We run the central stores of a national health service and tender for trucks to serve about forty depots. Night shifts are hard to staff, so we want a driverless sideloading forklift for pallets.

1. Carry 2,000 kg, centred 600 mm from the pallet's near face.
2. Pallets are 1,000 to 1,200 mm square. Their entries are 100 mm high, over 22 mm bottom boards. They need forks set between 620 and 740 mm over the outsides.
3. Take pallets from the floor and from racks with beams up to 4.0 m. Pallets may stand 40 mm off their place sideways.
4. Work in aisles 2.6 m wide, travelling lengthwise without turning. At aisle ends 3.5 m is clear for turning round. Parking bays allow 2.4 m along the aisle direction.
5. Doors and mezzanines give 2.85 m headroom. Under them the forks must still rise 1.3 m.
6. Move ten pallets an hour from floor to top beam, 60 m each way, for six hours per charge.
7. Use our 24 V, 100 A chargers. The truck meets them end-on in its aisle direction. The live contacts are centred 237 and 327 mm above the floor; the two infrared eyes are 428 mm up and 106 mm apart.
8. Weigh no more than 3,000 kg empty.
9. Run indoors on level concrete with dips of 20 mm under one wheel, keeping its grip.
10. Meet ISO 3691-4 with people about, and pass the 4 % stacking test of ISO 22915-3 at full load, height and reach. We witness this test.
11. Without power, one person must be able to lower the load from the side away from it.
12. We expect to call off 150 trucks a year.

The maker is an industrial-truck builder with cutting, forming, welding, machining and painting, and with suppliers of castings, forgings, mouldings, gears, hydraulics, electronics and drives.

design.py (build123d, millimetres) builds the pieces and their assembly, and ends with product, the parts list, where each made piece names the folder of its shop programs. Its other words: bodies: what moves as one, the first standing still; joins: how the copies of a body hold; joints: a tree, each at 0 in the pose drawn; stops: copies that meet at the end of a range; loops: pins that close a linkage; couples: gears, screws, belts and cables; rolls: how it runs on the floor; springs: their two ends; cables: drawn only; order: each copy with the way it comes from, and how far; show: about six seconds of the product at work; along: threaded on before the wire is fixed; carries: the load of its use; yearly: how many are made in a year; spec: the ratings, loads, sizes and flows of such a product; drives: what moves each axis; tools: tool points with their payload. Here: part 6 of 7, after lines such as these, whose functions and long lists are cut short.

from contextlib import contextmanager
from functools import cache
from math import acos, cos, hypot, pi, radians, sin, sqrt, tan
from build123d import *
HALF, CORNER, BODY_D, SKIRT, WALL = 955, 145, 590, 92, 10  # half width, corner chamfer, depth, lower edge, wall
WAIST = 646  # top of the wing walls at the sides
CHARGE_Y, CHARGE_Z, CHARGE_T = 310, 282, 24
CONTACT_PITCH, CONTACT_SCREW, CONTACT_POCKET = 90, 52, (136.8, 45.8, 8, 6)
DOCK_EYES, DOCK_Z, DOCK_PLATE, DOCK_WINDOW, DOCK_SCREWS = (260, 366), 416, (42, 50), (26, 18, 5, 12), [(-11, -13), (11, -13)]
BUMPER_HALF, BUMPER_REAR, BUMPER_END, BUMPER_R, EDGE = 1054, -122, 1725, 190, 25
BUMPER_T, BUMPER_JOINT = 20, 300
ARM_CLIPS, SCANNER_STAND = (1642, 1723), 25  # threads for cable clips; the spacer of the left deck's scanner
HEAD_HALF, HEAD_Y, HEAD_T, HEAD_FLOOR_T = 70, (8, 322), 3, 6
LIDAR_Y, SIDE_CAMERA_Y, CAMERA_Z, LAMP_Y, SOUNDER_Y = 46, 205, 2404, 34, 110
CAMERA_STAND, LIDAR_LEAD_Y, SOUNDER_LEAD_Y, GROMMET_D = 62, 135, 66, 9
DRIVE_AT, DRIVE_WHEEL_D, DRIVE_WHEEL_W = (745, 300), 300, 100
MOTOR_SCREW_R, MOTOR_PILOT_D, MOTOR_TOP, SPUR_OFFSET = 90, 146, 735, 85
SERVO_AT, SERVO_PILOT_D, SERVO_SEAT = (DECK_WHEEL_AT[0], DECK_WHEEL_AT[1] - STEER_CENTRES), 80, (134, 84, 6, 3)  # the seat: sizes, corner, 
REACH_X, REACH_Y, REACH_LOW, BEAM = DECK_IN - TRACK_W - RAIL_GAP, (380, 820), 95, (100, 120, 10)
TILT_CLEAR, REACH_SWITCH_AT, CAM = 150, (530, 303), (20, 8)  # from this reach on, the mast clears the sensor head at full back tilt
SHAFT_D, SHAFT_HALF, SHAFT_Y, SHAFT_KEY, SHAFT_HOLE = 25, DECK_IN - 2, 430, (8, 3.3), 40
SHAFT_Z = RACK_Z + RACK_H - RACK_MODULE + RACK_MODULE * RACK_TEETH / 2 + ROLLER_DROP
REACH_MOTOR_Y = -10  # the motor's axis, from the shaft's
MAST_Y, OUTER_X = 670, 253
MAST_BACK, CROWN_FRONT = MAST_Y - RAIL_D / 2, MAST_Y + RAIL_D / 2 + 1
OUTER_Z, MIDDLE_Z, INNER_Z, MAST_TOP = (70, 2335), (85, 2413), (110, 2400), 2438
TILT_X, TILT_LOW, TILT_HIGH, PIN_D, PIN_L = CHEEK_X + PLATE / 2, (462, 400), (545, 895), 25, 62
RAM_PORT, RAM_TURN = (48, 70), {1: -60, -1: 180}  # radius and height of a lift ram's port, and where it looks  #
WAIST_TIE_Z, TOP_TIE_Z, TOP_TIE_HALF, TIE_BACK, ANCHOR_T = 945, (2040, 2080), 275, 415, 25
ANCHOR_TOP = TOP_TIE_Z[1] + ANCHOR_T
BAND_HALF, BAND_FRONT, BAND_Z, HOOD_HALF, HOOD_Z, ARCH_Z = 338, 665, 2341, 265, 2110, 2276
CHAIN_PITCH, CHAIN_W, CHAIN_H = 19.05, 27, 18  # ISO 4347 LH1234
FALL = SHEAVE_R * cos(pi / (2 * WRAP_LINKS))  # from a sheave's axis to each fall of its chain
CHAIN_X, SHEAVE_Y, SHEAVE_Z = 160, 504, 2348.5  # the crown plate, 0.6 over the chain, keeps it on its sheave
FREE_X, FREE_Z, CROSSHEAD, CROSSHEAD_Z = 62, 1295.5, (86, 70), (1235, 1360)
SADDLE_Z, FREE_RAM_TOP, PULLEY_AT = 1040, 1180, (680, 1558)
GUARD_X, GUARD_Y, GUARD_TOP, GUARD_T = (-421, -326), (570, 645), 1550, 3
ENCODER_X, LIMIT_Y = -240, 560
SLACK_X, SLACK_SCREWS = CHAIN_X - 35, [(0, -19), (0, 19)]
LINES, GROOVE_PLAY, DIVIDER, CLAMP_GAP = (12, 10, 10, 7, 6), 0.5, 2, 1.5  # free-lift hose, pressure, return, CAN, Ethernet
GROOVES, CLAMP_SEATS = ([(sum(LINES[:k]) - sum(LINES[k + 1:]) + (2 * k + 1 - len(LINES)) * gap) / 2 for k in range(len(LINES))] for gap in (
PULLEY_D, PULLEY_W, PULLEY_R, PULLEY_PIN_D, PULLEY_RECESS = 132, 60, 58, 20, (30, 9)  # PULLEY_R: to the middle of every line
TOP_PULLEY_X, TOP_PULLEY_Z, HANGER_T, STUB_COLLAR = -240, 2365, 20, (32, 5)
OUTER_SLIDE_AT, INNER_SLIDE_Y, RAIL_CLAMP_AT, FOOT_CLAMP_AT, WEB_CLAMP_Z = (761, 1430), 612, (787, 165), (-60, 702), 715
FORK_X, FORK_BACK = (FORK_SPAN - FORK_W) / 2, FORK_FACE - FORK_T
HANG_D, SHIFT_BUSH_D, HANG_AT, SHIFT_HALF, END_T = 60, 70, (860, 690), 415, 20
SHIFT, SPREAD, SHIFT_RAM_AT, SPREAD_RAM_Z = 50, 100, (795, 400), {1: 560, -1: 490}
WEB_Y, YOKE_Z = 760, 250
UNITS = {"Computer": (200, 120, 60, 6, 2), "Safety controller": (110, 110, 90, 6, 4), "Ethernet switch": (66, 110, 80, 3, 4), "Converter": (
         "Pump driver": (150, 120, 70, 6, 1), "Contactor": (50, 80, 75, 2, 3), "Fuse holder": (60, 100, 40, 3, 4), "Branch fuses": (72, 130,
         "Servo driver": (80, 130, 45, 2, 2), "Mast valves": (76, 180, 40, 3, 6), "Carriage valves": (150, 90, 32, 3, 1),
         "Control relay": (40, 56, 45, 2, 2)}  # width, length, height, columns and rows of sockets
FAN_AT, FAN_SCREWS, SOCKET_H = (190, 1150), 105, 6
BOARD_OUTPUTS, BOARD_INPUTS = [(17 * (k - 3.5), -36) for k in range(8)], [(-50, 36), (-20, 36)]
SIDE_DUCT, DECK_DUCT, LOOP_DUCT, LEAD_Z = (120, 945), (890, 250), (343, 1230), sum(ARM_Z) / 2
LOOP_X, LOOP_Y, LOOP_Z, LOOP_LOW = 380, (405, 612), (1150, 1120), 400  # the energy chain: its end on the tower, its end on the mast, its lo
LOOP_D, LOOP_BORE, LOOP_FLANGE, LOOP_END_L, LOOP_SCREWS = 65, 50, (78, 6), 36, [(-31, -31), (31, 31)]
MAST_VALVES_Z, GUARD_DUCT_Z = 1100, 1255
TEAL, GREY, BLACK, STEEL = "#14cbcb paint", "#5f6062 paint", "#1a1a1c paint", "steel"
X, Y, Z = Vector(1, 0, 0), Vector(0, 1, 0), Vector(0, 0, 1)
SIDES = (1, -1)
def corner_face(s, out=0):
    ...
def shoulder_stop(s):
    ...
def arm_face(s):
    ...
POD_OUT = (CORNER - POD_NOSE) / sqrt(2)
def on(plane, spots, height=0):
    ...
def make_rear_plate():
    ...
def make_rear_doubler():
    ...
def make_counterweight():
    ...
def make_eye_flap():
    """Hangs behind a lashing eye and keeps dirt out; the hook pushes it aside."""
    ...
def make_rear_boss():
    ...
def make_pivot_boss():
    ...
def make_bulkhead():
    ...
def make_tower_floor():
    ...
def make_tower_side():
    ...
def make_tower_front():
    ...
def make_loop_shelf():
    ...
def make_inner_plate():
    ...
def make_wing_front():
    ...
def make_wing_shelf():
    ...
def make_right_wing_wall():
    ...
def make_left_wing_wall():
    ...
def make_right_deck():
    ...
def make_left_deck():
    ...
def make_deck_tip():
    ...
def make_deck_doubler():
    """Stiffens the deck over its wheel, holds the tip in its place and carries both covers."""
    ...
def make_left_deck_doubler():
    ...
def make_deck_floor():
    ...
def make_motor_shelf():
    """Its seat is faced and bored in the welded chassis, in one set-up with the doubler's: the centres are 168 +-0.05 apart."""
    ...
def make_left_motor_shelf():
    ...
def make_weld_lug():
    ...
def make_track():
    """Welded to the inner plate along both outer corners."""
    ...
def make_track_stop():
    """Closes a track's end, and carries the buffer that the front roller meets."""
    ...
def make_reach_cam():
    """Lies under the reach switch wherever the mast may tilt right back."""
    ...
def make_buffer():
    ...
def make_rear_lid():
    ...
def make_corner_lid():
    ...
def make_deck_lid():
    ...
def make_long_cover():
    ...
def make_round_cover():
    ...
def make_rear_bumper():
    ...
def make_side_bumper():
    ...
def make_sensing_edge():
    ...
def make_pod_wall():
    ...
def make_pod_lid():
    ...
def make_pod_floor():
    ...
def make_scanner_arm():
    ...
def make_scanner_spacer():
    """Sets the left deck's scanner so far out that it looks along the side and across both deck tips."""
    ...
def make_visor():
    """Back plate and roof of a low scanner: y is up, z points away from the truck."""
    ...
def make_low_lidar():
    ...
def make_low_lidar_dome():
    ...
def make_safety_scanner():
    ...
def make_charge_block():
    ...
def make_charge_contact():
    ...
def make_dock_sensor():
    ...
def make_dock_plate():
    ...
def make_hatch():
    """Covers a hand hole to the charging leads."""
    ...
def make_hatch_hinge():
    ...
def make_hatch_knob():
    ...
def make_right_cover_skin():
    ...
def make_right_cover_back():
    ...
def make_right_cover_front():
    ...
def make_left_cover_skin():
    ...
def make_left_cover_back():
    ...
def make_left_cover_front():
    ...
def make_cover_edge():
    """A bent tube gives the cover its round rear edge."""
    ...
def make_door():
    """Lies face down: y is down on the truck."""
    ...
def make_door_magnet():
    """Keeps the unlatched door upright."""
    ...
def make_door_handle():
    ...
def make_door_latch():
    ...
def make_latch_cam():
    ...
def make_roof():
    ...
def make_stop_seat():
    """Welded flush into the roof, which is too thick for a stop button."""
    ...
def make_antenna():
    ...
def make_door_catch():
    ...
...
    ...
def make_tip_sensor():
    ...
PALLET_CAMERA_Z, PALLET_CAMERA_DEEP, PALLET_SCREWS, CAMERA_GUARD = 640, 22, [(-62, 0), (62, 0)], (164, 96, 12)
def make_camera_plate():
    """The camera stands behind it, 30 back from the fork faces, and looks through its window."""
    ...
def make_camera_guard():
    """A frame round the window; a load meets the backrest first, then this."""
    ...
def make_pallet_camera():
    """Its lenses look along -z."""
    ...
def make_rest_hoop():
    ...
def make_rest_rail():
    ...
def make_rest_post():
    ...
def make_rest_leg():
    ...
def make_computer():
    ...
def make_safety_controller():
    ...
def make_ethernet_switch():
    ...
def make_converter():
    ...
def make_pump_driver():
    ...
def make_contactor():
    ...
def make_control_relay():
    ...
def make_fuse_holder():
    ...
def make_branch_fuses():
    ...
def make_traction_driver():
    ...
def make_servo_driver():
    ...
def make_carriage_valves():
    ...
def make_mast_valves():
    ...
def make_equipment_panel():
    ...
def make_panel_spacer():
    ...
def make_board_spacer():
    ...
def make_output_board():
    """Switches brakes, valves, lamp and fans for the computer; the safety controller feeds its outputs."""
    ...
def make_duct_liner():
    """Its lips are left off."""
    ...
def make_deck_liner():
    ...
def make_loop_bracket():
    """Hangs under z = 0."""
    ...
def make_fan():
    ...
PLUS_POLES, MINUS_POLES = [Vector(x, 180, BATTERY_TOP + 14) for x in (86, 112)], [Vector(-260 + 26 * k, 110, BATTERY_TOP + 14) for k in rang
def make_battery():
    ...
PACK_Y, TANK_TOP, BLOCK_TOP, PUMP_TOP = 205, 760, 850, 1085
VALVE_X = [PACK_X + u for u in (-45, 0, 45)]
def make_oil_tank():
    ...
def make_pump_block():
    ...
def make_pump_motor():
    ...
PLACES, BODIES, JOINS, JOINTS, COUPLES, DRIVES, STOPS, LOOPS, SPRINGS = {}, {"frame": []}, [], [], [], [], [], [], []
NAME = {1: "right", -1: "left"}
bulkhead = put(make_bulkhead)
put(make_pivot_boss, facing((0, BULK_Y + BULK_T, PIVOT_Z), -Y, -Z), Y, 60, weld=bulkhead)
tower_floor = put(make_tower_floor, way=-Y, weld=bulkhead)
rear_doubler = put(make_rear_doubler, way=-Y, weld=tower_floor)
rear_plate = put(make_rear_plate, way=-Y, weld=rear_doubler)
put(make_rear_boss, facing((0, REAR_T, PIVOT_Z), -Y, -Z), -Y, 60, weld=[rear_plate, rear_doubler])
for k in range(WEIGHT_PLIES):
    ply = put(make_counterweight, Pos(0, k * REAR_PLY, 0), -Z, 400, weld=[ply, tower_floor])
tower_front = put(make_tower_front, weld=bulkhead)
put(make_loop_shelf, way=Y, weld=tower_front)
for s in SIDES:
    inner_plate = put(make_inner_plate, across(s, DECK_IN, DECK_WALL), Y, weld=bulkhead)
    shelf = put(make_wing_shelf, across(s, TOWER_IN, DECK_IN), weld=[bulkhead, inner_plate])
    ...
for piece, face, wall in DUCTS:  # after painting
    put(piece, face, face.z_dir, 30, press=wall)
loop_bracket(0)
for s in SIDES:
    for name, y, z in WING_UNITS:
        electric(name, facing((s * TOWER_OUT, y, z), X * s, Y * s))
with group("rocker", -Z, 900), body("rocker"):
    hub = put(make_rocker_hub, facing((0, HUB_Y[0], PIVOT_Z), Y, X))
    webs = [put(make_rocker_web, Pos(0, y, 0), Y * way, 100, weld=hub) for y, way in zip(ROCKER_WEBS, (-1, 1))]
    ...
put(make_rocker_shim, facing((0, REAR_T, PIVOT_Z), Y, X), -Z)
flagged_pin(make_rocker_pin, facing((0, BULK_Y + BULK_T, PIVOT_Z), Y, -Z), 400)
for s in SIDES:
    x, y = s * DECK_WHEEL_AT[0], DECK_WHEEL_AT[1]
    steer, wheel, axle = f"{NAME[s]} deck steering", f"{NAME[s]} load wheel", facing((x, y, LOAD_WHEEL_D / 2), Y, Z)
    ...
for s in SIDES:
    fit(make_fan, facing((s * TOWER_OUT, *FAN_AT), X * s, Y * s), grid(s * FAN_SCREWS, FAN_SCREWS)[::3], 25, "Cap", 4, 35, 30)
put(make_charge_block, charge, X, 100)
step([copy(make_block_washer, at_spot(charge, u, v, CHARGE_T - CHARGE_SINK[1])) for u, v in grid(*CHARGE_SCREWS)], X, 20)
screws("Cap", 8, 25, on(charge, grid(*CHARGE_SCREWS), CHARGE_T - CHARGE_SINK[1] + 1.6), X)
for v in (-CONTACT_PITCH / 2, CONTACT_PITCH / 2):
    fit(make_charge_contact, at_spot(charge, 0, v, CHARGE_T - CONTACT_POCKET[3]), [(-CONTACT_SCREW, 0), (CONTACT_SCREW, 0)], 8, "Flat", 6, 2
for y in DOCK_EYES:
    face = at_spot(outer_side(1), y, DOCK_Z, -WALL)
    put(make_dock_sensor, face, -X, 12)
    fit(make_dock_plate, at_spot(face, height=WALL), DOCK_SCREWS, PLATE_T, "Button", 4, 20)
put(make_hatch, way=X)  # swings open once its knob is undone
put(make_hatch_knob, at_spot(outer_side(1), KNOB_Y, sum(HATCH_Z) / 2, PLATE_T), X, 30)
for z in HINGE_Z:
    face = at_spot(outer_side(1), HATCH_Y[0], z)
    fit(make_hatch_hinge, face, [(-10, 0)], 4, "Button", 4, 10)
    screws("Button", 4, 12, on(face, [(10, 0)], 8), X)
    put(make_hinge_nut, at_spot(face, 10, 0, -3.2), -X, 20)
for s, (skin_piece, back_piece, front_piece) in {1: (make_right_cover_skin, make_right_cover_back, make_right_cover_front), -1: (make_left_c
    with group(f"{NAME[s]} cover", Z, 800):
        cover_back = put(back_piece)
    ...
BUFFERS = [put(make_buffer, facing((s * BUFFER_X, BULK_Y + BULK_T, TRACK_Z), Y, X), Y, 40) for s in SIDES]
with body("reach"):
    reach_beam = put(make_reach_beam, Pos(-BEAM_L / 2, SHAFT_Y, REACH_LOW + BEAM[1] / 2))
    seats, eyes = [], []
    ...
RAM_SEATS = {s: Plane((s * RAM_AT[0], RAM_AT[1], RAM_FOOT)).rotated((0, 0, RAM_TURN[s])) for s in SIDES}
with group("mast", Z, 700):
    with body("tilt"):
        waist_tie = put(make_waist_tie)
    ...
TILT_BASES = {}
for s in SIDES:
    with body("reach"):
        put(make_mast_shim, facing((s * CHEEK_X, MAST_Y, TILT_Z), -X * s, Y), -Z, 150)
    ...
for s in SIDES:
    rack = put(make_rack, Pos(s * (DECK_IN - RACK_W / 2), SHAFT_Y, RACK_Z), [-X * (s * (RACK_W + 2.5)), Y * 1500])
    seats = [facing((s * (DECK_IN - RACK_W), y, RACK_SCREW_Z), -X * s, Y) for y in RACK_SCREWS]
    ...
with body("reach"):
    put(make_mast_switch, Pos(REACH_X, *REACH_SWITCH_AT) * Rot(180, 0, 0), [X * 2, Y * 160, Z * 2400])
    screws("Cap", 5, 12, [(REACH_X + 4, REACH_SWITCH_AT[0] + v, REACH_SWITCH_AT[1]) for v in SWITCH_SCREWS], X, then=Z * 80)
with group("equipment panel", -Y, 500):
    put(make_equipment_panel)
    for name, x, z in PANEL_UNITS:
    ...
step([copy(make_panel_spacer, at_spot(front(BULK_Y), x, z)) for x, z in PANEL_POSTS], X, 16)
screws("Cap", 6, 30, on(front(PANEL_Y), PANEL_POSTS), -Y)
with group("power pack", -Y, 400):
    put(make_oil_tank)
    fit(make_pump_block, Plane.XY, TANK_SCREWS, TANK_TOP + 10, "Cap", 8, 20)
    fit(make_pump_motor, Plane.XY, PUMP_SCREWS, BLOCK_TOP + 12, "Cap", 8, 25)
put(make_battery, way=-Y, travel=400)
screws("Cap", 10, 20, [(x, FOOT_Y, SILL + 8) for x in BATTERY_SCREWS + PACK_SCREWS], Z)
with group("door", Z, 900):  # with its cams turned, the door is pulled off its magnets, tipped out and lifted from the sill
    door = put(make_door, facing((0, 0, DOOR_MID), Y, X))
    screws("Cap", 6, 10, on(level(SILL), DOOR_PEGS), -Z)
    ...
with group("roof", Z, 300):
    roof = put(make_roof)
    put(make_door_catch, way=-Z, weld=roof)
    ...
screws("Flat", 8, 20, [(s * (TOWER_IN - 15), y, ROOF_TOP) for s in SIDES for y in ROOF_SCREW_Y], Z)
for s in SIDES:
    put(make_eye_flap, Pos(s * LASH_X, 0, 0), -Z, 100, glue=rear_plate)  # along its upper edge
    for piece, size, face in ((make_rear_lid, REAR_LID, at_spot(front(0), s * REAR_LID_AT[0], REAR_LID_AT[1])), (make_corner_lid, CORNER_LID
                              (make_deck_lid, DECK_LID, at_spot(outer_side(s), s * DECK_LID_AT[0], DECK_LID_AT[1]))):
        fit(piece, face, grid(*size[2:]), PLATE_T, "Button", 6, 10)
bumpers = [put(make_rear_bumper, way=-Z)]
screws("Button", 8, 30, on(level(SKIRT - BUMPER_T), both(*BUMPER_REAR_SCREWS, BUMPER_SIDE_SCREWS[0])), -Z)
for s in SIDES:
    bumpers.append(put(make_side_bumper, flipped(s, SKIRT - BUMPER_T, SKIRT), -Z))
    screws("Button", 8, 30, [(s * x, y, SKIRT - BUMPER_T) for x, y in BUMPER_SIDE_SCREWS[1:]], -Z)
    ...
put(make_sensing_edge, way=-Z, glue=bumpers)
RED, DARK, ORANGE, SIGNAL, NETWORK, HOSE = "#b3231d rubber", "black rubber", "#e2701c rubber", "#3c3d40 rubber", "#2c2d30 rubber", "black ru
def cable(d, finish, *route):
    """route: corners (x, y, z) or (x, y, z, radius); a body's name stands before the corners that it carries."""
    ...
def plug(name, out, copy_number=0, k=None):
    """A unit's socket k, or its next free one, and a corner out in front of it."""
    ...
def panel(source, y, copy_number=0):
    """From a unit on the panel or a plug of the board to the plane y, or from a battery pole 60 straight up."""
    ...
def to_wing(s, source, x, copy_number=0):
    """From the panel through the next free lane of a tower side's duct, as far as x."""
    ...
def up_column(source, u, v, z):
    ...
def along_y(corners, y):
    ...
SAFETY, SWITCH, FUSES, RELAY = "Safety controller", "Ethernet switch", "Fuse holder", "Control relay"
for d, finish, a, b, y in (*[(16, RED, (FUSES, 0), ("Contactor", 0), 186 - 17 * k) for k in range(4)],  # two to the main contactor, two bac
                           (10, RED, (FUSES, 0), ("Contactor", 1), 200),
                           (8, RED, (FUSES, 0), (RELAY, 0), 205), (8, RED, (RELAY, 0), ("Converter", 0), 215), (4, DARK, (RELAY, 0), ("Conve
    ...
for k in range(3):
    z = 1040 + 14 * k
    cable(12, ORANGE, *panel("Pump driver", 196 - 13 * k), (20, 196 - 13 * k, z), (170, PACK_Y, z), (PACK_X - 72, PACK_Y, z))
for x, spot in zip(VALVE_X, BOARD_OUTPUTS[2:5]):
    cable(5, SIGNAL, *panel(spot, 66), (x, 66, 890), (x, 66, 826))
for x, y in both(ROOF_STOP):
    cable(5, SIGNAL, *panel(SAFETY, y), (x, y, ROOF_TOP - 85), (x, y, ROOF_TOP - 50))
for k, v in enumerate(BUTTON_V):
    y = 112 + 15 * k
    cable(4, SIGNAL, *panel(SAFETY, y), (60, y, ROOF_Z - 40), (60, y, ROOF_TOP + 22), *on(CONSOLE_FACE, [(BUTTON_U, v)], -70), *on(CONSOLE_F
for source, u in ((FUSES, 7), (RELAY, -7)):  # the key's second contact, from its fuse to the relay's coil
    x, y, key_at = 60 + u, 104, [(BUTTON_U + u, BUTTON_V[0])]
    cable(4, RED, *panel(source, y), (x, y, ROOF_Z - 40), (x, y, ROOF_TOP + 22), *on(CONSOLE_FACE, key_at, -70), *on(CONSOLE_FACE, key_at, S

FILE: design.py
for s in SIDES:
    cable(6, NETWORK, *up_column(SWITCH, s, -1, CAMERA_Z), (10 * s, SIDE_CAMERA_Y, CAMERA_Z), (s * (HEAD_HALF + CAMERA_STAND), SIDE_CAMERA_Y, CAMERA_Z))
cable(5, DARK, *up_column(BOARD_OUTPUTS[5], 1, 1, CAMERA_Z + 12), (0, LAMP_Y, CAMERA_Z + 12), (0, LAMP_Y, COLUMN_Z[1] - 22), (0, LAMP_Y - 46, COLUMN_Z[1] - 36))
cable(5, DARK, *up_column(BOARD_OUTPUTS[6], -1, 1, CAMERA_Z + 18), (0, SOUNDER_LEAD_Y, CAMERA_Z + 18), (0, SOUNDER_LEAD_Y, COLUMN_Z[1] - 21))

# ---- Wings and decks

for n, s in enumerate(SIDES):
    column_of = lambda k, columns: k if s > 0 else k - k % columns + columns - 1 - k % columns
    traction = lambda k, out: plug("Traction driver", out, n, column_of(k, 4))
    branch = lambda k, out: plug("Branch fuses", out, n, column_of(k, 3))
    servo_plug = lambda copy_number, k, out: plug("Servo driver", out, copy_number, column_of(k, 2))
    x, y = s * DRIVE_AT[0], DRIVE_AT[1]
    for d, finish, source, end in ((16, RED, FUSES, branch(12, 66)), (7, SIGNAL, "Computer", branch(14, 100)), (16, DARK, MINUS_POLES[1 - n], branch(13, 84)),
                                   (7, SIGNAL, SAFETY, branch(9, 112)), (6, SIGNAL, SAFETY, traction(6, 94))):
        cable(d, finish, *to_wing(s, source, abs(end[1].X)), *end[::-1])
    for d, finish, a, b in ((12, RED, branch(8, 76), traction(0, 46)), (12, DARK, branch(7, 92), traction(1, 62)), (7, SIGNAL, branch(5, 60), traction(5, 30)),
                            (14, DARK, branch(6, 60), servo_plug(n, 1, 55)), (7, SIGNAL, branch(3, 35), servo_plug(n, 3, 30))):
        cable(d, finish, *a, *b[::-1])
    for k, u in ((2, -20), (3, 0), (7, 20)):
        cable(10.5, ORANGE, *traction(k, DRIVE_AT[0] - 524 + u), "rocker", (x + s * u, y + 112, MOTOR_TOP - 30))
    cable(6, SIGNAL, *traction(4, 95), "rocker", (x, y + 84, BRAKE_TOP + 17), (x, y + 28, BRAKE_TOP + 17))
    cable(6, SIGNAL, *to_wing(s, SAFETY, 690), "rocker", (x, y - 84, BRAKE_TOP + 17), (x, y - 28, BRAKE_TOP + 17))
    cable(5, DARK, *along_y(to_wing(s, BOARD_OUTPUTS[n], 636), y), "rocker", (s * 636, y, BRAKE_TOP - 15), (x - s * 68, y, BRAKE_TOP - 15))
    duct_x, duct_z = DECK_DUCT
    for k, (d, finish, rise, aside) in enumerate(((15, ORANGE, 115, 0), (6, SIGNAL, 60, 20))):  # phases, then encoder
        lead_out, servo_top = servo_plug(n, 2 * k, 60 + 20 * k), rear_servo_face(s).from_local_coords((0, 0, REAR_SERVO_END)) + X * (s * aside)
        cable(d, finish, *lead_out, lead_out[1] + Z * rise, "rocker", (servo_top.X, servo_top.Y, lead_out[1].Z + rise), servo_top)
        lead_out, connector = servo_plug(2 + n, 2 * k, 122 - 30 * k), Vector(s * SERVO_AT[0], SERVO_AT[1] - 210 - aside, DECK_PINION_Z - 14)
        cable(d, finish, *lead_out, (connector.X, connector.Y, lead_out[1].Z), connector)
    for d, finish, k, socket, u, v in ((14, DARK, 4, 1, -10, 0), (7, SIGNAL, 1, 3, 4, -14)):  # to the deck's driver: supply, then signals
        cable(d, finish, *along_y(branch(k, 120 + u), 540), (s * (duct_x + u), 510, WAIST - 10), (s * (duct_x + u), 510, duct_z + v), (s * (duct_x + u), 800, duct_z + v),
              *servo_plug(2 + n, socket, duct_z + v - 153)[::-1])
    cable(5, SIGNAL, *to_wing(s, SAFETY, 560), *[shoulder_stop(s).from_local_coords((0, 0, h)) for h in (-100, -50)])
    cable(4, DARK, *to_wing(s, BOARD_OUTPUTS[7], 468), (s * 468, FAN_AT[0] - 40, FAN_AT[1] - 100), (s * 468, FAN_AT[0] - 40, FAN_AT[1] - 60))
    behind = corner_face(s).from_local_coords((0, LEAD_Z, -45))
    cable(6, NETWORK, *to_wing(s, SAFETY if s > 0 else SWITCH, 700), behind + Z * 620, behind, corner_face(s, POD_OUT).from_local_coords((0, LEAD_Z, 3)))
    cable(6, NETWORK, *along_y(to_wing(s, SWITCH if s > 0 else SAFETY, 655), 470), *[(s * (duct_x + 13), y, z) for y, z in ((540, 700), (540, duct_z), (1250, duct_z), (1400, LEAD_Z))],
          *[arm_face(s).from_local_coords((0, LEAD_Z, h)) for h in (-70, 3 if s > 0 else 3 + SCANNER_STAND)])
for k, (finish, source) in enumerate(((DARK, MINUS_POLES[2]), (RED, "Contactor"))):
    x, y, z = HALF - 37, 500 - 14 * k, CHARGE_Z + CONTACT_PITCH * (k - 0.5)
    cable(10, finish, *along_y(to_wing(1, source, 668 + 12 * k, k), 450), (x, y, 690), (x, y, z), (x, CHARGE_Y, z), (HALF + CHARGE_T - CONTACT_POCKET[3], CHARGE_Y, z))
for y in DOCK_EYES:
    cable(4, SIGNAL, *to_wing(1, "Computer", 715), (900, y, 745), (HALF - WALL - 8, y, 670), (HALF - WALL - 8, y, DOCK_Z + 24))

cable(5, SIGNAL, *along_y(to_wing(1, SAFETY, 645), 490), (850, 550, 700), (850, 550, SKIRT - BUMPER_T - 3), (BUMPER_HALF - EDGE, 550, SKIRT - BUMPER_T - 3))

# ---- The energy chain hangs in the plane of the reach and pays it out
# It is 1516 long; full reach with forward tilt takes 1375.

LANE_Y, LANE_PITCH, LANE_END = 450, 14, 290  # where the lines cross the mast's back
LOOP_TURN = LOOP_Z[1] + 120  # over the chain's end they turn down to their lanes


def sag(u, v):
    """A line's way through the chain, at u and v from its middle."""
    x, (near, far), r = LOOP_X + u, LOOP_Y, (LOOP_Y[1] - LOOP_Y[0]) / 2 - v
    return [(x, near + v, LOOP_LOW + v, r), "tilt", (x, far - v, LOOP_LOW + v, r)]


def through_loop(u, v, y, z):
    """From the plane y in the tower, through duct and chain, up to the height z on the mast."""
    x, top = LOOP_X + u, LOOP_DUCT[1] + v
    return [(x, y, top), (x, LOOP_Y[0] + v, top), *sag(u, v), (x, LOOP_Y[1] - v, z)]


def lane(k, x):
    """From the manifold's socket k, and along the mast's back to x."""
    corners = plug("Mast valves", 596 - LANE_Y - LANE_PITCH * (k % 3), 0, k)
    return [*corners, Vector(x, corners[1].Y, corners[1].Z)]


cable(LOOP_D, "black plastic", (LOOP_X, LOOP_Y[0], LOOP_Z[0] - LOOP_END_L), *sag(0, 0), (LOOP_X, LOOP_Y[1], LOOP_Z[1] - LOOP_END_L))
for k, (x, (d, u, v)) in enumerate(zip(VALVE_X, ((10, 4, 16), (10, 13, 8), (13, 13, -5)))):  # pressure, return and lift hoses
    end, y = lane(6 + k, LANE_END)[::-1], 280 - 15 * k
    cable(d, HOSE, (x, PACK_Y + 70, 810), (x, 324, 810), (x, 324, 1050), (LOOP_X + u, y, 1140), *through_loop(u, v, y, LOOP_TURN), *end)
for k, d, source, y, u, v in ((12, 10, "Computer", 130, -8, 14), (13, 8, SAFETY, 145, -16, 5)):
    end = lane(k, LANE_END)[::-1]
    cable(d, DARK, *panel(source, y), *through_loop(u, v, y, LOOP_TURN), *end)
for d, finish, k, socket, y, u, v in ((14, DARK, 10, 0, 140, -2, -14), (7, SIGNAL, 11, 2, 160, -16, -6)):  # to the reach driver: supply, then signals
    lead_out, lead_in = plug("Branch fuses", 52, 0, k), plug("Servo driver", 400, 4, socket)[::-1]
    cable(d, finish, *lead_out, (lead_out[1].X, y, SIDE_DUCT[1]), (395, y, SIDE_DUCT[1]), *through_loop(u, v, y, LOOP_TURN - 30), (LANE_END, 490, 1160), (lead_in[0].X, 432, 1160),
          (lead_in[0].X, 432, 900), "reach", *lead_in)
lead_out = plug("Servo driver", SHAFT_Z + 139, 4, 1)
cable(15, ORANGE, "reach", *lead_out, (0, SHAFT_Y + REACH_MOTOR_Y, lead_out[1].Z), (0, SHAFT_Y + REACH_MOTOR_Y, SHAFT_Z + 345))
lead_out = plug("Servo driver", SHAFT_Z + 56, 4, 3)
cable(7, SIGNAL, "reach", *lead_out, (-90, SHAFT_Y + REACH_MOTOR_Y, lead_out[1].Z), (-36, SHAFT_Y + REACH_MOTOR_Y, lead_out[1].Z))

# ---- On the mast

for s in SIDES:
    port = RAM_SEATS[s].from_local_coords((RAM_PORT[0], 0, RAM_PORT[1]))
    if s > 0:
        way = along_y(lane(11, port.X), port.Y)
    else:
        way = plug("Mast valves", 86, 0, 0)
        way += [Vector(way[1].X, way[1].Y, 720), Vector(port.X, port.Y, 560)]
    cable(13, HOSE, "tilt", *way, port)
    for k, (d, finish, height, right, left) in enumerate(((10, HOSE, 90, 9, 1), (10, HOSE, 300, 10, 2), (4, DARK, 200, 16, 15))):  # a tilt ram's hoses and its sensor's lead
        way = lane(right, TILT_X + 20 - 20 * k) if s > 0 else plug("Mast valves", 164, 0, left)
        cable(d, finish, "tilt", *way, (way[-1].X, 432, 930), f"{NAME[s]} tilt ram", *on(TILT_BASES[s], [(0, -s * 86), (0, -s * TILT_RAM_D / 2)], height))
x, y, z = OUTER_X + 8, MAST_BACK - 10, sum(TOP_TIE_Z) / 2
cable(4, DARK, "tilt", *plug("Mast valves", 41, 0, 14), (-x, 555, 1200), (-x, y, 1300), (-x, y, TOP_TIE_Z[0] - 18), (-x, TIE_BACK - 18, TOP_TIE_Z[0] - 18), (-x, TIE_BACK - 18, TOP_TIE_Z[0]))
cable(4, DARK, "tilt", *lane(4, x), (x, y, 1260), (x, y, 1930), (TOP_TIE_HALF + SWITCH_OUT, LIMIT_Y, 1970), (TOP_TIE_HALF + SWITCH_OUT, LIMIT_Y, z - 62))
for s, way in ((1, lane(5, x + 5)), (-1, plug("Mast valves", 46, 0, 17))):
    low, (u, v) = TOP_TIE_Z[0] + 2, SLACK_LEAD_AT
    cable(4, DARK, "tilt", *way, (s * (x + 5), y - 20, 1230), (s * (x + 5), y, 1320), (s * (x + 5), y, 1960), (s * (x - 3), y, low), (s * (x - 3), v + 40, low), (s * (u + 40), v + 40, low),
          (s * u, v, low), (s * u, v, ANCHOR_TOP + 14), (s * (SLACK_X - 10), v, ANCHOR_TOP + 14))
x, (y, z) = REACH_X + SWITCH_OUT, REACH_SWITCH_AT
cable(4, DARK, "tilt", *lane(3, 200), (200, 436, 900), "reach", (200, 383, 348), (446, 383, 348), (446, 383, 412), (x, 400, 412), (x, y, 412), (x, y, z + 62))  # under the energy chain

# From the outer tensioner over the top pulley to the clamp on the inner rail; slack under the carriage and up through the foot, where the free-lift hose ends;
# pressure, return, CAN and Ethernet go on from the inner tensioner over the free-lift pulley to the clamp on the carriage.
BLOCK_Y, BLOCK_HALF = WEB_Y + 37, [size / 2 for size in UNITS["Carriage valves"][:2]]
for k, (d, groove, seat, finish) in enumerate(zip(LINES, GROOVES, CLAMP_SEATS, (HOSE, HOSE, HOSE, DARK, NETWORK))):
    r, low, top = PULLEY_R, FOOT_CLAMP.origin.Z, TOP_PULLEY_Z + PULLEY_R
    x0, x1, x2, x3 = sum(GUARD_X) / 2 + 18 - 12 * k, TOP_PULLEY_X - r, TOP_PULLEY_X + r, FOOT_CLAMP_AT[0] + seat
    y1, y2, y3 = OUTER_SLIDE_AT[0] + seat, TOP_PULLEY.Y + groove, RAIL_CLAMP_AT[0] + seat
    if finish == NETWORK:
        x0, z = sum(GUARD_X) / 2, GUARD_DUCT_Z - 17
        start = [*panel(SWITCH, 115), *through_loop(-2, 1, 115, 1180), (LANE_END, 490, 1180), (x0, 490, 1180), (x0, 560, z), (x0, y1, z)]
    else:
        start = ["tilt", (x0, 615, MAST_VALVES_Z + 90), (x0, 615, GUARD_DUCT_Z), (x0, y1, GUARD_DUCT_Z)]
    over = [*start, (x1, y1, OUTER_SLIDE_AT[1] - 50), "outer tensioner", (x1, y1, OUTER_SLIDE_AT[1] + 45), "main lift", (x1, y2, top - 3 * r), (x1, y2, top, r), (x2, y2, top, r),
            "inner mast", (x2, y3, RAIL_CLAMP_AT[1] + 20), (x2, y3, low), (x3, y3, low), (x3, INNER_SLIDE_Y, low), (x3, INNER_SLIDE_Y, 150)]
    if k == 0:
        z = INNER_Z[0] + FREE_PORT[1]
        cable(d, finish, *over, (FREE_PORT[0], MAST_Y, z - 30), (FREE_PORT[0], MAST_Y, z))
        continue
    y, z, top = WEB_CLAMP.origin.Y, INNER_TENSIONER.origin.Z, PULLEY_AT[1] + r
    if finish == NETWORK:
        end = [(seat, y, PALLET_CAMERA_Z), (seat, FACE_Y - PALLET_CAMERA_DEEP, PALLET_CAMERA_Z)]
    else:
        end = [(seat, y, WEB_DUCT_Z + 25), (seat, BLOCK_Y, WEB_DUCT_Z - 35), (seat, BLOCK_Y, VALVES_Z + BLOCK_HALF[1])]
    cable(d, finish, *over, (seat, INNER_SLIDE_Y, z - 90), "inner tensioner", (seat, INNER_SLIDE_Y, z + 45), "free lift", (groove, PULLEY_AT[0] - r, top, r), (groove, PULLEY_AT[0] + r, top, r),
          "carriage", (seat, y, WEB_CLAMP_Z + 20), *end)

# ---- On the carriage: each small ram has two hoses and its position sensor's lead

RAM_LINES = ((8, HOSE), (8, HOSE), (4, DARK))
lead = FREE_ENCODER.from_local_coords((-58, 0, 15))
cable(4, DARK, "carriage", lead, lead + X * 17, (lead.X + 17, lead.Y, 122), (lead.X + 17, BLOCK_Y, 122), (30, BLOCK_Y, 260), (30, BLOCK_Y, VALVES_Z - BLOCK_HALF[1]))
for s in SIDES:
    x, y, z = s * YOKE_SWITCH_AT[0], YOKE_SWITCH_AT[1] + YOKE_SWITCH_L, YOKE_SWITCH_AT[2]
    cable(4, DARK, "carriage", (x, y, z), (x, y + 20, z), (x, BLOCK_Y, 420), (x, BLOCK_Y, VALVES_Z - BLOCK_HALF[1]))
lead = LOAD_SENSOR.from_local_coords((0, 16, 10))
cable(4, DARK, "carriage", (0, BLOCK_Y, VALVES_Z - BLOCK_HALF[1]), (0, BLOCK_Y, 400), "side shift", (lead.X, lead.Y, 240), lead)
for k, ((d, finish), along) in enumerate(zip(RAM_LINES, (15, 135, 153))):
    x, z = SHIFT_PINS[0] + SHIFT_BARREL[0] + along, VALVES_Z - 39 + 10 * k
    cable(d, finish, "carriage", (BLOCK_HALF[0], BLOCK_Y, z), (x, BLOCK_Y, z), "shift ram", (x, SHIFT_RAM_AT[0], SHIFT_RAM_AT[1] + SHIFT_SIZE[0] / 2))
for s in SIDES:
    for k, ((d, finish), x) in enumerate(zip(RAM_LINES, (55, 30, 12))):  # the right ram's ports look down, the left one's up
        z, port = VALVES_Z - 6 + 10 * k, Vector(s * (SHIFT_HALF - x), HANG_AT[0], SPREAD_RAM_Z[-s] - s * SPREAD_SIZE[0] / 2)
        y, x0, x1, far, near = BLOCK_Y + 29, s * (185 - 10 * k), s * (245 + 10 * k), VALVES_Z + s * 95, port.Z - s * (30 + 5 * k)
        cable(d, finish, "carriage", (s * BLOCK_HALF[0], BLOCK_Y, z), (s * 130, BLOCK_Y + 2, z), (x0, y, z), (x0, y, far), "side shift", (x1, y, far), (x1, y, near), (port.X, port.Y, near), port)
    z = VALVES_Z + 32
    cable(4, DARK, "carriage", (s * BLOCK_HALF[0], BLOCK_Y, z), (s * 140, BLOCK_Y, z), (s * 140, 835, 450), (s * 140, 835, 300),
          f"{NAME[s]} fork", (s * FORK_X, 838, 250), (s * FORK_X, 838, WIRE_Z), (s * FORK_X, TIP_Y - 80, WIRE_Z))


main_wire, free_wire = (face.from_local_coords(ENCODER_WIRE) for face in (MAIN_ENCODER, FREE_ENCODER))
cable(0.8, STEEL, "tilt", main_wire, "main lift", (main_wire.X, TIE_BACK + 4, BAND_Z))
cable(0.8, STEEL, "carriage", free_wire, "inner mast", (free_wire.X, free_wire.Y, INNER_Z[0]))
for s in SIDES:
    for carrier, x, y, z, links, ends in (("main lift", CHAIN_X, SHEAVE_Y, SHEAVE_Z, MAIN_LINKS, ((f"{NAME[s]} top anchor", TOP_HEAD), ("inner mast", LOW_HEAD))),
                                          ("free lift", FREE_X, MAST_Y, FREE_Z, FREE_LINKS, (("inner mast", SADDLE_HEAD), (f"{NAME[s]} yoke anchor", YOKE_HEAD)))):
        for way, count, (anchored, seat) in zip((-1, 1), links, ends):
            spot = (s * x, y + way * FALL)
            cable(CHAIN_H, "blackened steel", carrier, (*spot, z - (count - 0.5) * CHAIN_PITCH - CHAIN_H / 2), anchored, (*spot, seat + ANCHOR_H))


if __name__ == "__main__":
    assembly = Compound(children=[
        *[at * make_bulkhead() for at in PLACES["Bulkhead"]],  # Bulkhead
        *[at * make_pivot_boss() for at in PLACES["Pivot boss"]],  # Pivot boss
        *[at * make_tower_floor() for at in PLACES["Tower floor"]],  # Tower floor
        *[at * make_rear_doubler() for at in PLACES["Rear doubler"]],  # Rear doubler
        *[at * make_rear_plate() for at in PLACES["Rear plate"]],  # Rear plate
        *[at * make_rear_boss() for at in PLACES["Rear boss"]],  # Rear boss
        *[at * make_counterweight() for at in PLACES["Counterweight"]],  # Counterweight
        *[at * make_tower_front() for at in PLACES["Tower front"]],  # Tower front
        *[at * make_loop_shelf() for at in PLACES["Loop shelf"]],  # Loop shelf
        *[at * make_inner_plate() for at in PLACES["Inner plate"]],  # Inner plate
        *[at * make_wing_shelf() for at in PLACES["Wing shelf"]],  # Wing shelf
        *[at * make_tower_side() for at in PLACES["Tower side"]],  # Tower side
        *[at * make_wing_front() for at in PLACES["Wing front"]],  # Wing front
        *[at * make_right_wing_wall() for at in PLACES["Right wing wall"]],  # Right wing wall
        *[at * make_track() for at in PLACES["Track"]],  # Track
        *[at * make_reach_cam() for at in PLACES["Reach cam"]],  # Reach cam
        *[at * make_deck_doubler() for at in PLACES["Deck doubler"]],  # Deck doubler
        *[at * make_motor_shelf() for at in PLACES["Motor shelf"]],  # Motor shelf
        *[at * make_deck_floor() for at in PLACES["Deck floor"]],  # Deck floor
        *[at * make_right_deck() for at in PLACES["Right deck"]],  # Right deck
        *[at * make_deck_tip() for at in PLACES["Deck tip"]],  # Deck tip
        *[at * make_weld_lug() for at in PLACES["Weld lug"]],  # Weld lug
        *[at * make_left_wing_wall() for at in PLACES["Left wing wall"]],  # Left wing wall
        *[at * make_left_deck_doubler() for at in PLACES["Left deck doubler"]],  # Left deck doubler
        *[at * make_left_motor_shelf() for at in PLACES["Left motor shelf"]],  # Left motor shelf
        *[at * make_left_deck() for at in PLACES["Left deck"]],  # Left deck
        *[at * make_duct_liner() for at in PLACES["Duct liner"]],  # Duct liner
        *[at * make_deck_liner() for at in PLACES["Deck liner"]],  # Deck liner
        *[at * make_loop_bracket() for at in PLACES["Loop bracket"]],  # Loop bracket
        *[at * make_traction_driver() for at in PLACES["Traction driver"]],  # Traction driver
        *[at * make_branch_fuses() for at in PLACES["Branch fuses"]],  # Branch fuses
        *[at * make_servo_driver() for at in PLACES["Servo driver"]],  # Servo driver
        *[at * make_rocker_hub() for at in PLACES["Rocker hub"]],  # Rocker hub
        *[at * make_rocker_web() for at in PLACES["Rocker web"]],  # Rocker web
        *[at * make_rocker_plate() for at in PLACES["Rocker plate"]],  # Rocker plate
        *[at * make_rocker_stop() for at in PLACES["Rocker stop"]],  # Rocker stop
        *[at * make_rocker_bush() for at in PLACES["Rocker bush"]],  # Rocker bush
        *[at * make_slewing_outer() for at in PLACES["Slewing outer"]],  # Slewing outer
        *[at * make_slewing_inner() for at in PLACES["Slewing inner"]],  # Slewing inner
        *[at * make_steering_gear() for at in PLACES["Steering gear"]],  # Steering gear
        *[at * make_drive_case() for at in PLACES["Drive case"]],  # Drive case
        *[at * make_drive_input() for at in PLACES["Drive input"]],  # Drive input
        *[at * make_drive_bevel_shaft() for at in PLACES["Drive bevel shaft"]],  # Drive bevel shaft
        *[at * make_drive_hub() for at in PLACES["Drive hub"]],  # Drive hub
        *[at * make_drive_wheel() for at in PLACES["Drive wheel"]],  # Drive wheel
        *[at * make_drive_tyre() for at in PLACES["Drive tyre"]],  # Drive tyre
        *[at * make_traction_stator() for at in PLACES["Traction stator"]],  # Traction stator
        *[at * make_traction_rotor() for at in PLACES["Traction rotor"]],  # Traction rotor
        *[at * make_traction_brake() for at in PLACES["Traction brake"]],  # Traction brake
        *[at * make_traction_encoder() for at in PLACES["Traction encoder"]],  # Traction encoder
        *[at * make_rear_servo() for at in PLACES["Rear servo"]],  # Rear servo
        *[at * make_rear_servo_shaft() for at in PLACES["Rear servo shaft"]],  # Rear servo shaft
        *[at * make_steering_pinion() for at in PLACES["Steering pinion"]],  # Steering pinion
        *[at * make_end_washer() for at in PLACES["End washer"]],  # End washer
        *[at * make_rocker_shim() for at in PLACES["Rocker shim"]],  # Rocker shim
        *[at * make_rocker_pin() for at in PLACES["Rocker pin"]],  # Rocker pin
        *[at * make_pin_flag() for at in PLACES["Pin flag"]],  # Pin flag
        *[at * make_wheel_fork_plate() for at in PLACES["Wheel fork plate"]],  # Wheel fork plate
        *[at * make_wheel_fork_cheek() for at in PLACES["Wheel fork cheek"]],  # Wheel fork cheek
        *[at * make_load_wheel() for at in PLACES["Load wheel"]],  # Load wheel
        *[at * make_load_tyre() for at in PLACES["Load tyre"]],  # Load tyre
        *[at * make_wheel_bearing_outer() for at in PLACES["Wheel bearing outer"]],  # Wheel bearing outer
        *[at * make_wheel_bearing_inner() for at in PLACES["Wheel bearing inner"]],  # Wheel bearing inner
        *[at * make_wheel_shim() for at in PLACES["Wheel shim"]],  # Wheel shim
        *[at * make_wheel_axle() for at in PLACES["Wheel axle"]],  # Wheel axle
        *[at * make_deck_servo() for at in PLACES["Deck servo"]],  # Deck servo
        *[at * make_deck_servo_shaft() for at in PLACES["Deck servo shaft"]],  # Deck servo shaft
        *[at * make_long_cover() for at in PLACES["Long cover"]],  # Long cover
        *[at * make_round_cover() for at in PLACES["Round cover"]],  # Round cover
        *[at * make_fan() for at in PLACES["Fan"]],  # Fan
        *[at * make_charge_block() for at in PLACES["Charge block"]],  # Charge block
        *[at * make_block_washer() for at in PLACES["Block washer"]],  # Block washer
        *[at * make_charge_contact() for at in PLACES["Charge contact"]],  # Charge contact
        *[at * make_dock_sensor() for at in PLACES["Dock sensor"]],  # Dock sensor
        *[at * make_dock_plate() for at in PLACES["Dock plate"]],  # Dock plate
        *[at * make_hatch() for at in PLACES["Hatch"]],  # Hatch
        *[at * make_hatch_knob() for at in PLACES["Hatch knob"]],  # Hatch knob
        *[at * make_hatch_hinge() for at in PLACES["Hatch hinge"]],  # Hatch hinge
        *[at * make_hinge_nut() for at in PLACES["Hinge nut"]],  # Hinge nut
        *[at * make_right_cover_back() for at in PLACES["Right cover back"]],  # Right cover back
        *[at * make_cover_edge() for at in PLACES["Cover edge"]],  # Cover edge
        *[at * make_right_cover_skin() for at in PLACES["Right cover skin"]],  # Right cover skin
        *[at * make_right_cover_front() for at in PLACES["Right cover front"]],  # Right cover front
        *[at * make_stop_collar() for at in PLACES["Stop collar"]],  # Stop collar
        *[at * make_stop_button() for at in PLACES["Stop button"]],  # Stop button
        *[at * make_panel_nut() for at in PLACES["Panel nut"]],  # Panel nut
        *[at * make_left_cover_back() for at in PLACES["Left cover back"]],  # Left cover back
        *[at * make_left_cover_skin() for at in PLACES["Left cover skin"]],  # Left cover skin

        *[at * make_left_cover_front() for at in PLACES["Left cover front"]],  # Left cover front
        *[at * make_buffer() for at in PLACES["Buffer"]],  # Buffer
        *[at * make_reach_beam() for at in PLACES["Reach beam"]],  # Reach beam
        *[at * make_reach_cheek() for at in PLACES["Reach cheek"]],  # Reach cheek
        *[at * make_reach_strut() for at in PLACES["Reach strut"]],  # Reach strut
        *[at * make_pivot_lug() for at in PLACES["Pivot lug"]],  # Pivot lug
        *[at * make_reach_side() for at in PLACES["Reach side"]],  # Reach side
        *[at * make_reach_stub() for at in PLACES["Reach stub"]],  # Reach stub
        *[at * make_reach_deck() for at in PLACES["Reach deck"]],  # Reach deck
        *[at * make_reach_shim() for at in PLACES["Reach shim"]],  # Reach shim
        *[at * make_reach_roller() for at in PLACES["Reach roller"]],  # Reach roller
        *[at * make_eye_bush() for at in PLACES["Eye bush"]],  # Eye bush
        *[at * make_reach_gearmotor() for at in PLACES["Reach gearmotor"]],  # Reach gearmotor
        *[at * make_reach_sleeve() for at in PLACES["Reach sleeve"]],  # Reach sleeve
        *[at * make_flange_bearing() for at in PLACES["Flange bearing"]],  # Flange bearing
        *[at * make_flange_bearing_ring() for at in PLACES["Flange bearing ring"]],  # Flange bearing ring
        *[at * make_reach_shaft() for at in PLACES["Reach shaft"]],  # Reach shaft
        *[at * make_gearbox_key() for at in PLACES["Gearbox key"]],  # Gearbox key
        *[at * make_pinion_spacer() for at in PLACES["Pinion spacer"]],  # Pinion spacer
        *[at * make_pinion_key() for at in PLACES["Pinion key"]],  # Pinion key
        *[at * make_reach_pinion() for at in PLACES["Reach pinion"]],  # Reach pinion
        *[at * make_waist_tie() for at in PLACES["Waist tie"]],  # Waist tie
        *[at * make_outer_rail() for at in PLACES["Outer rail"]],  # Outer rail
        *[at * make_mast_lug() for at in PLACES["Mast lug"]],  # Mast lug
        *[at * make_ram_foot() for at in PLACES["Ram foot"]],  # Ram foot
        *[at * make_tilt_lug() for at in PLACES["Tilt lug"]],  # Tilt lug
        *[at * make_anchor_plate() for at in PLACES["Anchor plate"]],  # Anchor plate
        *[at * make_mast_gusset() for at in PLACES["Mast gusset"]],  # Mast gusset
        *[at * make_waist_bar() for at in PLACES["Waist bar"]],  # Waist bar
        *[at * make_top_tie() for at in PLACES["Top tie"]],  # Top tie
        *[at * make_top_bridge() for at in PLACES["Top bridge"]],  # Top bridge
        *[at * make_outer_tie() for at in PLACES["Outer tie"]],  # Outer tie
        *[at * make_tie_shelf() for at in PLACES["Tie shelf"]],  # Tie shelf
        *[at * make_loop_arm() for at in PLACES["Loop arm"]],  # Loop arm
        *[at * make_tension_shelf() for at in PLACES["Tension shelf"]],  # Tension shelf
        *[at * make_bottom_tie() for at in PLACES["Bottom tie"]],  # Bottom tie
        *[at * make_hose_guard() for at in PLACES["Hose guard"]],  # Hose guard
        *[at * make_mast_bush() for at in PLACES["Mast bush"]],  # Mast bush
        *[at * make_guide_pin() for at in PLACES["Guide pin"]],  # Guide pin
        *[at * make_long_anchor() for at in PLACES["Long anchor"]],  # Long anchor
        *[at * make_thin_nut() for at in PLACES["Thin nut"]],  # Thin nut
        *[at * make_slack_flag() for at in PLACES["Slack flag"]],  # Slack flag
        *[at * make_spring_seat() for at in PLACES["Spring seat"]],  # Spring seat
        *[at * make_anchor_spring() for at in PLACES["Anchor spring"]],  # Anchor spring
        *[at * make_anchor_sleeve() for at in PLACES["Anchor sleeve"]],  # Anchor sleeve
        *[at * make_nut() for at in PLACES["Nut"]],  # Nut
        *[at * make_chain_switch() for at in PLACES["Chain switch"]],  # Chain switch
        *[at * make_lift_ram() for at in PLACES["Lift ram"]],  # Lift ram
        *[at * make_lift_rod() for at in PLACES["Lift rod"]],  # Lift rod
        *[at * make_ram_keeper() for at in PLACES["Ram keeper"]],  # Ram keeper
        *[at * make_tension_rod() for at in PLACES["Tension rod"]],  # Tension rod
        *[at * make_tension_spring() for at in PLACES["Tension spring"]],  # Tension spring
        *[at * make_line_slide() for at in PLACES["Line slide"]],  # Line slide
        *[at * make_sheet_nut() for at in PLACES["Sheet nut"]],  # Sheet nut
        *[at * make_mast_valves() for at in PLACES["Mast valves"]],  # Mast valves
        *[at * make_encoder_bar() for at in PLACES["Encoder bar"]],  # Encoder bar
        *[at * make_height_encoder() for at in PLACES["Height encoder"]],  # Height encoder
        *[at * make_mast_switch() for at in PLACES["Mast switch"]],  # Mast switch
        *[at * make_crown_plate() for at in PLACES["Crown plate"]],  # Crown plate
        *[at * make_middle_rail() for at in PLACES["Middle rail"]],  # Middle rail
        *[at * make_roller_stub() for at in PLACES["Roller stub"]],  # Roller stub
        *[at * make_crown_gusset() for at in PLACES["Crown gusset"]],  # Crown gusset
        *[at * make_sheave_cheek() for at in PLACES["Sheave cheek"]],  # Sheave cheek
        *[at * make_hood() for at in PLACES["Hood"]],  # Hood
        *[at * make_switch_flag() for at in PLACES["Switch flag"]],  # Switch flag
        *[at * make_crown_band() for at in PLACES["Crown band"]],  # Crown band
        *[at * make_middle_tie() for at in PLACES["Middle tie"]],  # Middle tie
        *[at * make_pulley_hanger() for at in PLACES["Pulley hanger"]],  # Pulley hanger
        *[at * make_pulley_stub() for at in PLACES["Pulley stub"]],  # Pulley stub
        *[at * make_pulley_keeper() for at in PLACES["Pulley keeper"]],  # Pulley keeper
        *[at * make_roller_shim() for at in PLACES["Roller shim"]],  # Roller shim
        *[at * make_roller() for at in PLACES["Roller"]],  # Roller
        *[at * make_hose_pulley() for at in PLACES["Hose pulley"]],  # Hose pulley
        *[at * make_sheave() for at in PLACES["Sheave"]],  # Sheave
        *[at * make_sheave_bearing_outer() for at in PLACES["Sheave bearing outer"]],  # Sheave bearing outer
        *[at * make_sheave_bearing_inner() for at in PLACES["Sheave bearing inner"]],  # Sheave bearing inner
        *[at * make_clevis_pin() for at in PLACES["Clevis pin"]],  # Clevis pin
        *[at * make_inner_foot() for at in PLACES["Inner foot"]],  # Inner foot
        *[at * make_inner_rail() for at in PLACES["Inner rail"]],  # Inner rail
        *[at * make_saddle() for at in PLACES["Saddle"]],  # Saddle
        *[at * make_inner_tie() for at in PLACES["Inner tie"]],  # Inner tie
        *[at * make_clamp_bracket() for at in PLACES["Clamp bracket"]],  # Clamp bracket
        *[at * make_short_anchor() for at in PLACES["Short anchor"]],  # Short anchor
        *[at * make_line_clamp() for at in PLACES["Line clamp"]],  # Line clamp
        *[at * make_free_ram() for at in PLACES["Free ram"]],  # Free ram
        *[at * make_free_rod() for at in PLACES["Free rod"]],  # Free rod
        *[at * make_carriage_web() for at in PLACES["Carriage web"]],  # Carriage web
        *[at * make_carriage_yoke() for at in PLACES["Carriage yoke"]],  # Carriage yoke
        *[at * make_carriage_cheek() for at in PLACES["Carriage cheek"]],  # Carriage cheek
        *[at * make_shift_lug() for at in PLACES["Shift lug"]],  # Shift lug
        *[at * make_yoke_anchor() for at in PLACES["Yoke anchor"]],  # Yoke anchor
        *[at * make_yoke_switch() for at in PLACES["Yoke switch"]],  # Yoke switch
        *[at * make_shift_bush() for at in PLACES["Shift bush"]],  # Shift bush
        *[at * make_slide_pad() for at in PLACES["Slide pad"]],  # Slide pad
        *[at * make_carriage_valves() for at in PLACES["Carriage valves"]],  # Carriage valves
        *[at * make_carriage_stop() for at in PLACES["Carriage stop"]],  # Carriage stop
        *[at * make_crosshead() for at in PLACES["Crosshead"]],  # Crosshead
        *[at * make_crosshead_pin() for at in PLACES["Crosshead pin"]],  # Crosshead pin
        *[at * make_chain_guard() for at in PLACES["Chain guard"]],  # Chain guard
        *[at * make_pulley_tower() for at in PLACES["Pulley tower"]],  # Pulley tower
        *[at * make_pulley_pin() for at in PLACES["Pulley pin"]],  # Pulley pin
        *[at * make_main_chain() for at in PLACES["Main chain"]],  # Main chain
        *[at * make_free_chain() for at in PLACES["Free chain"]],  # Free chain
        *[at * make_fork_shaft() for at in PLACES["Fork shaft"]],  # Fork shaft
        *[at * make_fork_bar() for at in PLACES["Fork bar"]],  # Fork bar
        *[at * make_load_sensor() for at in PLACES["Load sensor"]],  # Load sensor
        *[at * make_right_fork() for at in PLACES["Right fork"]],  # Right fork
        *[at * make_tip_sensor() for at in PLACES["Tip sensor"]],  # Tip sensor
        *[at * make_left_fork() for at in PLACES["Left fork"]],  # Left fork
        *[at * make_shift_ram() for at in PLACES["Shift ram"]],  # Shift ram
        *[at * make_shift_rod() for at in PLACES["Shift rod"]],  # Shift rod
        *[at * make_shift_pin() for at in PLACES["Shift pin"]],  # Shift pin
        *[at * make_spread_ram() for at in PLACES["Spread ram"]],  # Spread ram
        *[at * make_spread_rod() for at in PLACES["Spread rod"]],  # Spread rod
        *[at * make_right_end_plate() for at in PLACES["Right end plate"]],  # Right end plate
        *[at * make_left_end_plate() for at in PLACES["Left end plate"]],  # Left end plate
        *[at * make_rest_hoop() for at in PLACES["Rest hoop"]],  # Rest hoop
        *[at * make_rest_rail() for at in PLACES["Rest rail"]],  # Rest rail
        *[at * make_rest_post() for at in PLACES["Rest post"]],  # Rest post
        *[at * make_rest_leg() for at in PLACES["Rest leg"]],  # Rest leg
        *[at * make_camera_plate() for at in PLACES["Camera plate"]],  # Camera plate
        *[at * make_camera_guard() for at in PLACES["Camera guard"]],  # Camera guard
        *[at * make_pallet_camera() for at in PLACES["Pallet camera"]],  # Pallet camera
        *[at * make_mast_shim() for at in PLACES["Mast shim"]],  # Mast shim
        *[at * make_mast_pin() for at in PLACES["Mast pin"]],  # Mast pin
        *[at * make_tilt_ram() for at in PLACES["Tilt ram"]],  # Tilt ram
        *[at * make_tilt_rod() for at in PLACES["Tilt rod"]],  # Tilt rod
        *[at * make_rack() for at in PLACES["Rack"]],  # Rack
        *[at * make_track_stop() for at in PLACES["Track stop"]],  # Track stop
        *[at * make_equipment_panel() for at in PLACES["Equipment panel"]],  # Equipment panel
        *[at * make_computer() for at in PLACES["Computer"]],  # Computer
        *[at * make_safety_controller() for at in PLACES["Safety controller"]],  # Safety controller
        *[at * make_ethernet_switch() for at in PLACES["Ethernet switch"]],  # Ethernet switch
        *[at * make_converter() for at in PLACES["Converter"]],  # Converter
        *[at * make_control_relay() for at in PLACES["Control relay"]],  # Control relay
        *[at * make_pump_driver() for at in PLACES["Pump driver"]],  # Pump driver
        *[at * make_contactor() for at in PLACES["Contactor"]],  # Contactor
        *[at * make_fuse_holder() for at in PLACES["Fuse holder"]],  # Fuse holder
        *[at * make_board_spacer() for at in PLACES["Board spacer"]],  # Board spacer
        *[at * make_output_board() for at in PLACES["Output board"]],  # Output board
        *[at * make_panel_spacer() for at in PLACES["Panel spacer"]],  # Panel spacer
        *[at * make_oil_tank() for at in PLACES["Oil tank"]],  # Oil tank
        *[at * make_pump_block() for at in PLACES["Pump block"]],  # Pump block
        *[at * make_pump_motor() for at in PLACES["Pump motor"]],  # Pump motor
        *[at * make_battery() for at in PLACES["Battery"]],  # Battery
        *[at * make_door() for at in PLACES["Door"]],  # Door
        *[at * make_peg_nut() for at in PLACES["Peg nut"]],  # Peg nut
        *[at * make_door_magnet() for at in PLACES["Door magnet"]],  # Door magnet
        *[at * make_door_handle() for at in PLACES["Door handle"]],  # Door handle
        *[at * make_door_latch() for at in PLACES["Door latch"]],  # Door latch
        *[at * make_latch_cam() for at in PLACES["Latch cam"]],  # Latch cam
        *[at * make_roof() for at in PLACES["Roof"]],  # Roof
        *[at * make_door_catch() for at in PLACES["Door catch"]],  # Door catch
        *[at * make_stop_seat() for at in PLACES["Stop seat"]],  # Stop seat
        *[at * make_antenna() for at in PLACES["Antenna"]],  # Antenna
        *[at * make_column() for at in PLACES["Column"]],  # Column
        *[at * make_column_foot() for at in PLACES["Column foot"]],  # Column foot
        *[at * make_head_floor() for at in PLACES["Head floor"]],  # Head floor
        *[at * make_head_gusset() for at in PLACES["Head gusset"]],  # Head gusset
        *[at * make_head_wall() for at in PLACES["Head wall"]],  # Head wall
        *[at * make_head_back() for at in PLACES["Head back"]],  # Head back
        *[at * make_column_lid() for at in PLACES["Column lid"]],  # Column lid
        *[at * make_grommet() for at in PLACES["Grommet"]],  # Grommet
        *[at * make_depth_camera() for at in PLACES["Depth camera"]],  # Depth camera
        *[at * make_head_post() for at in PLACES["Head post"]],  # Head post
        *[at * make_head_lid() for at in PLACES["Head lid"]],  # Head lid
        *[at * make_navigation_lidar() for at in PLACES["Navigation lidar"]],  # Navigation lidar
        *[at * make_navigation_dome() for at in PLACES["Navigation dome"]],  # Navigation dome
        *[at * make_warning_lamp() for at in PLACES["Warning lamp"]],  # Warning lamp
        *[at * make_sounder() for at in PLACES["Sounder"]],  # Sounder
        *[at * make_console() for at in PLACES["Console"]],  # Console
        *[at * make_console_strip() for at in PLACES["Console strip"]],  # Console strip
        *[at * make_clinch_nut() for at in PLACES["Clinch nut"]],  # Clinch nut
        *[at * make_right_console_side() for at in PLACES["Right console side"]],  # Right console side
        *[at * make_left_console_side() for at in PLACES["Left console side"]],  # Left console side
        *[at * make_pendant_socket() for at in PLACES["Pendant socket"]],  # Pendant socket
        *[at * make_console_panel() for at in PLACES["Console panel"]],  # Console panel
        *[at * make_touch_panel() for at in PLACES["Touch panel"]],  # Touch panel
        *[at * make_touch_glass() for at in PLACES["Touch glass"]],  # Touch glass
        *[at * make_key_switch() for at in PLACES["Key switch"]],  # Key switch
        *[at * make_mode_switch() for at in PLACES["Mode switch"]],  # Mode switch
        *[at * make_start_button() for at in PLACES["Start button"]],  # Start button
        *[at * make_eye_flap() for at in PLACES["Eye flap"]],  # Eye flap
        *[at * make_rear_lid() for at in PLACES["Rear lid"]],  # Rear lid
        *[at * make_corner_lid() for at in PLACES["Corner lid"]],  # Corner lid
        *[at * make_deck_lid() for at in PLACES["Deck lid"]],  # Deck lid
        *[at * make_rear_bumper() for at in PLACES["Rear bumper"]],  # Rear bumper
        *[at * make_side_bumper() for at in PLACES["Side bumper"]],  # Side bumper
        *[at * make_pod_wall() for at in PLACES["Pod wall"]],  # Pod wall
        *[at * make_pod_floor() for at in PLACES["Pod floor"]],  # Pod floor
        *[at * make_pod_lid() for at in PLACES["Pod lid"]],  # Pod lid
        *[at * make_visor() for at in PLACES["Visor"]],  # Visor
        *[at * make_safety_scanner() for at in PLACES["Safety scanner"]],  # Safety scanner
        *[at * make_scanner_arm() for at in PLACES["Scanner arm"]],  # Scanner arm
        *[at * make_low_lidar() for at in PLACES["Low lidar"]],  # Low lidar
        *[at * make_low_lidar_dome() for at in PLACES["Low lidar dome"]],  # Low lidar dome
        *[at * make_scanner_spacer() for at in PLACES["Scanner spacer"]],  # Scanner spacer
        *[at * make_sensing_edge() for at in PLACES["Sensing edge"]],  # Sensing edge
        *[at * screw("Cap", 6, 16) for at in PLACES["Cap screw M6x16"]],  # Cap screw M6x16
        *[at * screw("Cap", 5, 12) for at in PLACES["Cap screw M5x12"]],  # Cap screw M5x12
        *[at * screw("Cap", 10, 45) for at in PLACES["Cap screw M10x45"]],  # Cap screw M10x45
        *[at * screw("Cap", 10, 55) for at in PLACES["Cap screw M10x55"]],  # Cap screw M10x55
        *[at * screw("Cap", 12, 75) for at in PLACES["Cap screw M12x75"]],  # Cap screw M12x75
        *[at * screw("Cap", 12, 35) for at in PLACES["Cap screw M12x35"]],  # Cap screw M12x35
        *[at * screw("Cap", 8, 30) for at in PLACES["Cap screw M8x30"]],  # Cap screw M8x30
        *[at * screw("Cap", 6, 55) for at in PLACES["Cap screw M6x55"]],  # Cap screw M6x55
        *[at * screw("Cap", 4, 10) for at in PLACES["Cap screw M4x10"]],  # Cap screw M4x10
        *[at * screw("Cap", 8, 20) for at in PLACES["Cap screw M8x20"]],  # Cap screw M8x20
        *[at * screw("Flat", 10, 40) for at in PLACES["Flat screw M10x40"]],  # Flat screw M10x40
        *[at * screw("Flat", 6, 20) for at in PLACES["Flat screw M6x20"]],  # Flat screw M6x20
        *[at * screw("Flat", 6, 16) for at in PLACES["Flat screw M6x16"]],  # Flat screw M6x16

        *[at * screw("Cap", 4, 35) for at in PLACES["Cap screw M4x35"]],  # Cap screw M4x35
        *[at * screw("Cap", 8, 25) for at in PLACES["Cap screw M8x25"]],  # Cap screw M8x25
        *[at * screw("Button", 4, 20) for at in PLACES["Button screw M4x20"]],  # Button screw M4x20
        *[at * screw("Button", 4, 10) for at in PLACES["Button screw M4x10"]],  # Button screw M4x10
        *[at * screw("Button", 4, 12) for at in PLACES["Button screw M4x12"]],  # Button screw M4x12
        *[at * screw("Button", 8, 12) for at in PLACES["Button screw M8x12"]],  # Button screw M8x12
        *[at * screw("Cap", 10, 30) for at in PLACES["Cap screw M10x30"]],  # Cap screw M10x30
        *[at * screw("Set", 6, 6) for at in PLACES["Set screw M6x6"]],  # Set screw M6x6
        *[at * screw("Set", 6, 8) for at in PLACES["Set screw M6x8"]],  # Set screw M6x8
        *[at * screw("Cap", 16, 40) for at in PLACES["Cap screw M16x40"]],  # Cap screw M16x40
        *[at * screw("Cap", 6, 20) for at in PLACES["Cap screw M6x20"]],  # Cap screw M6x20
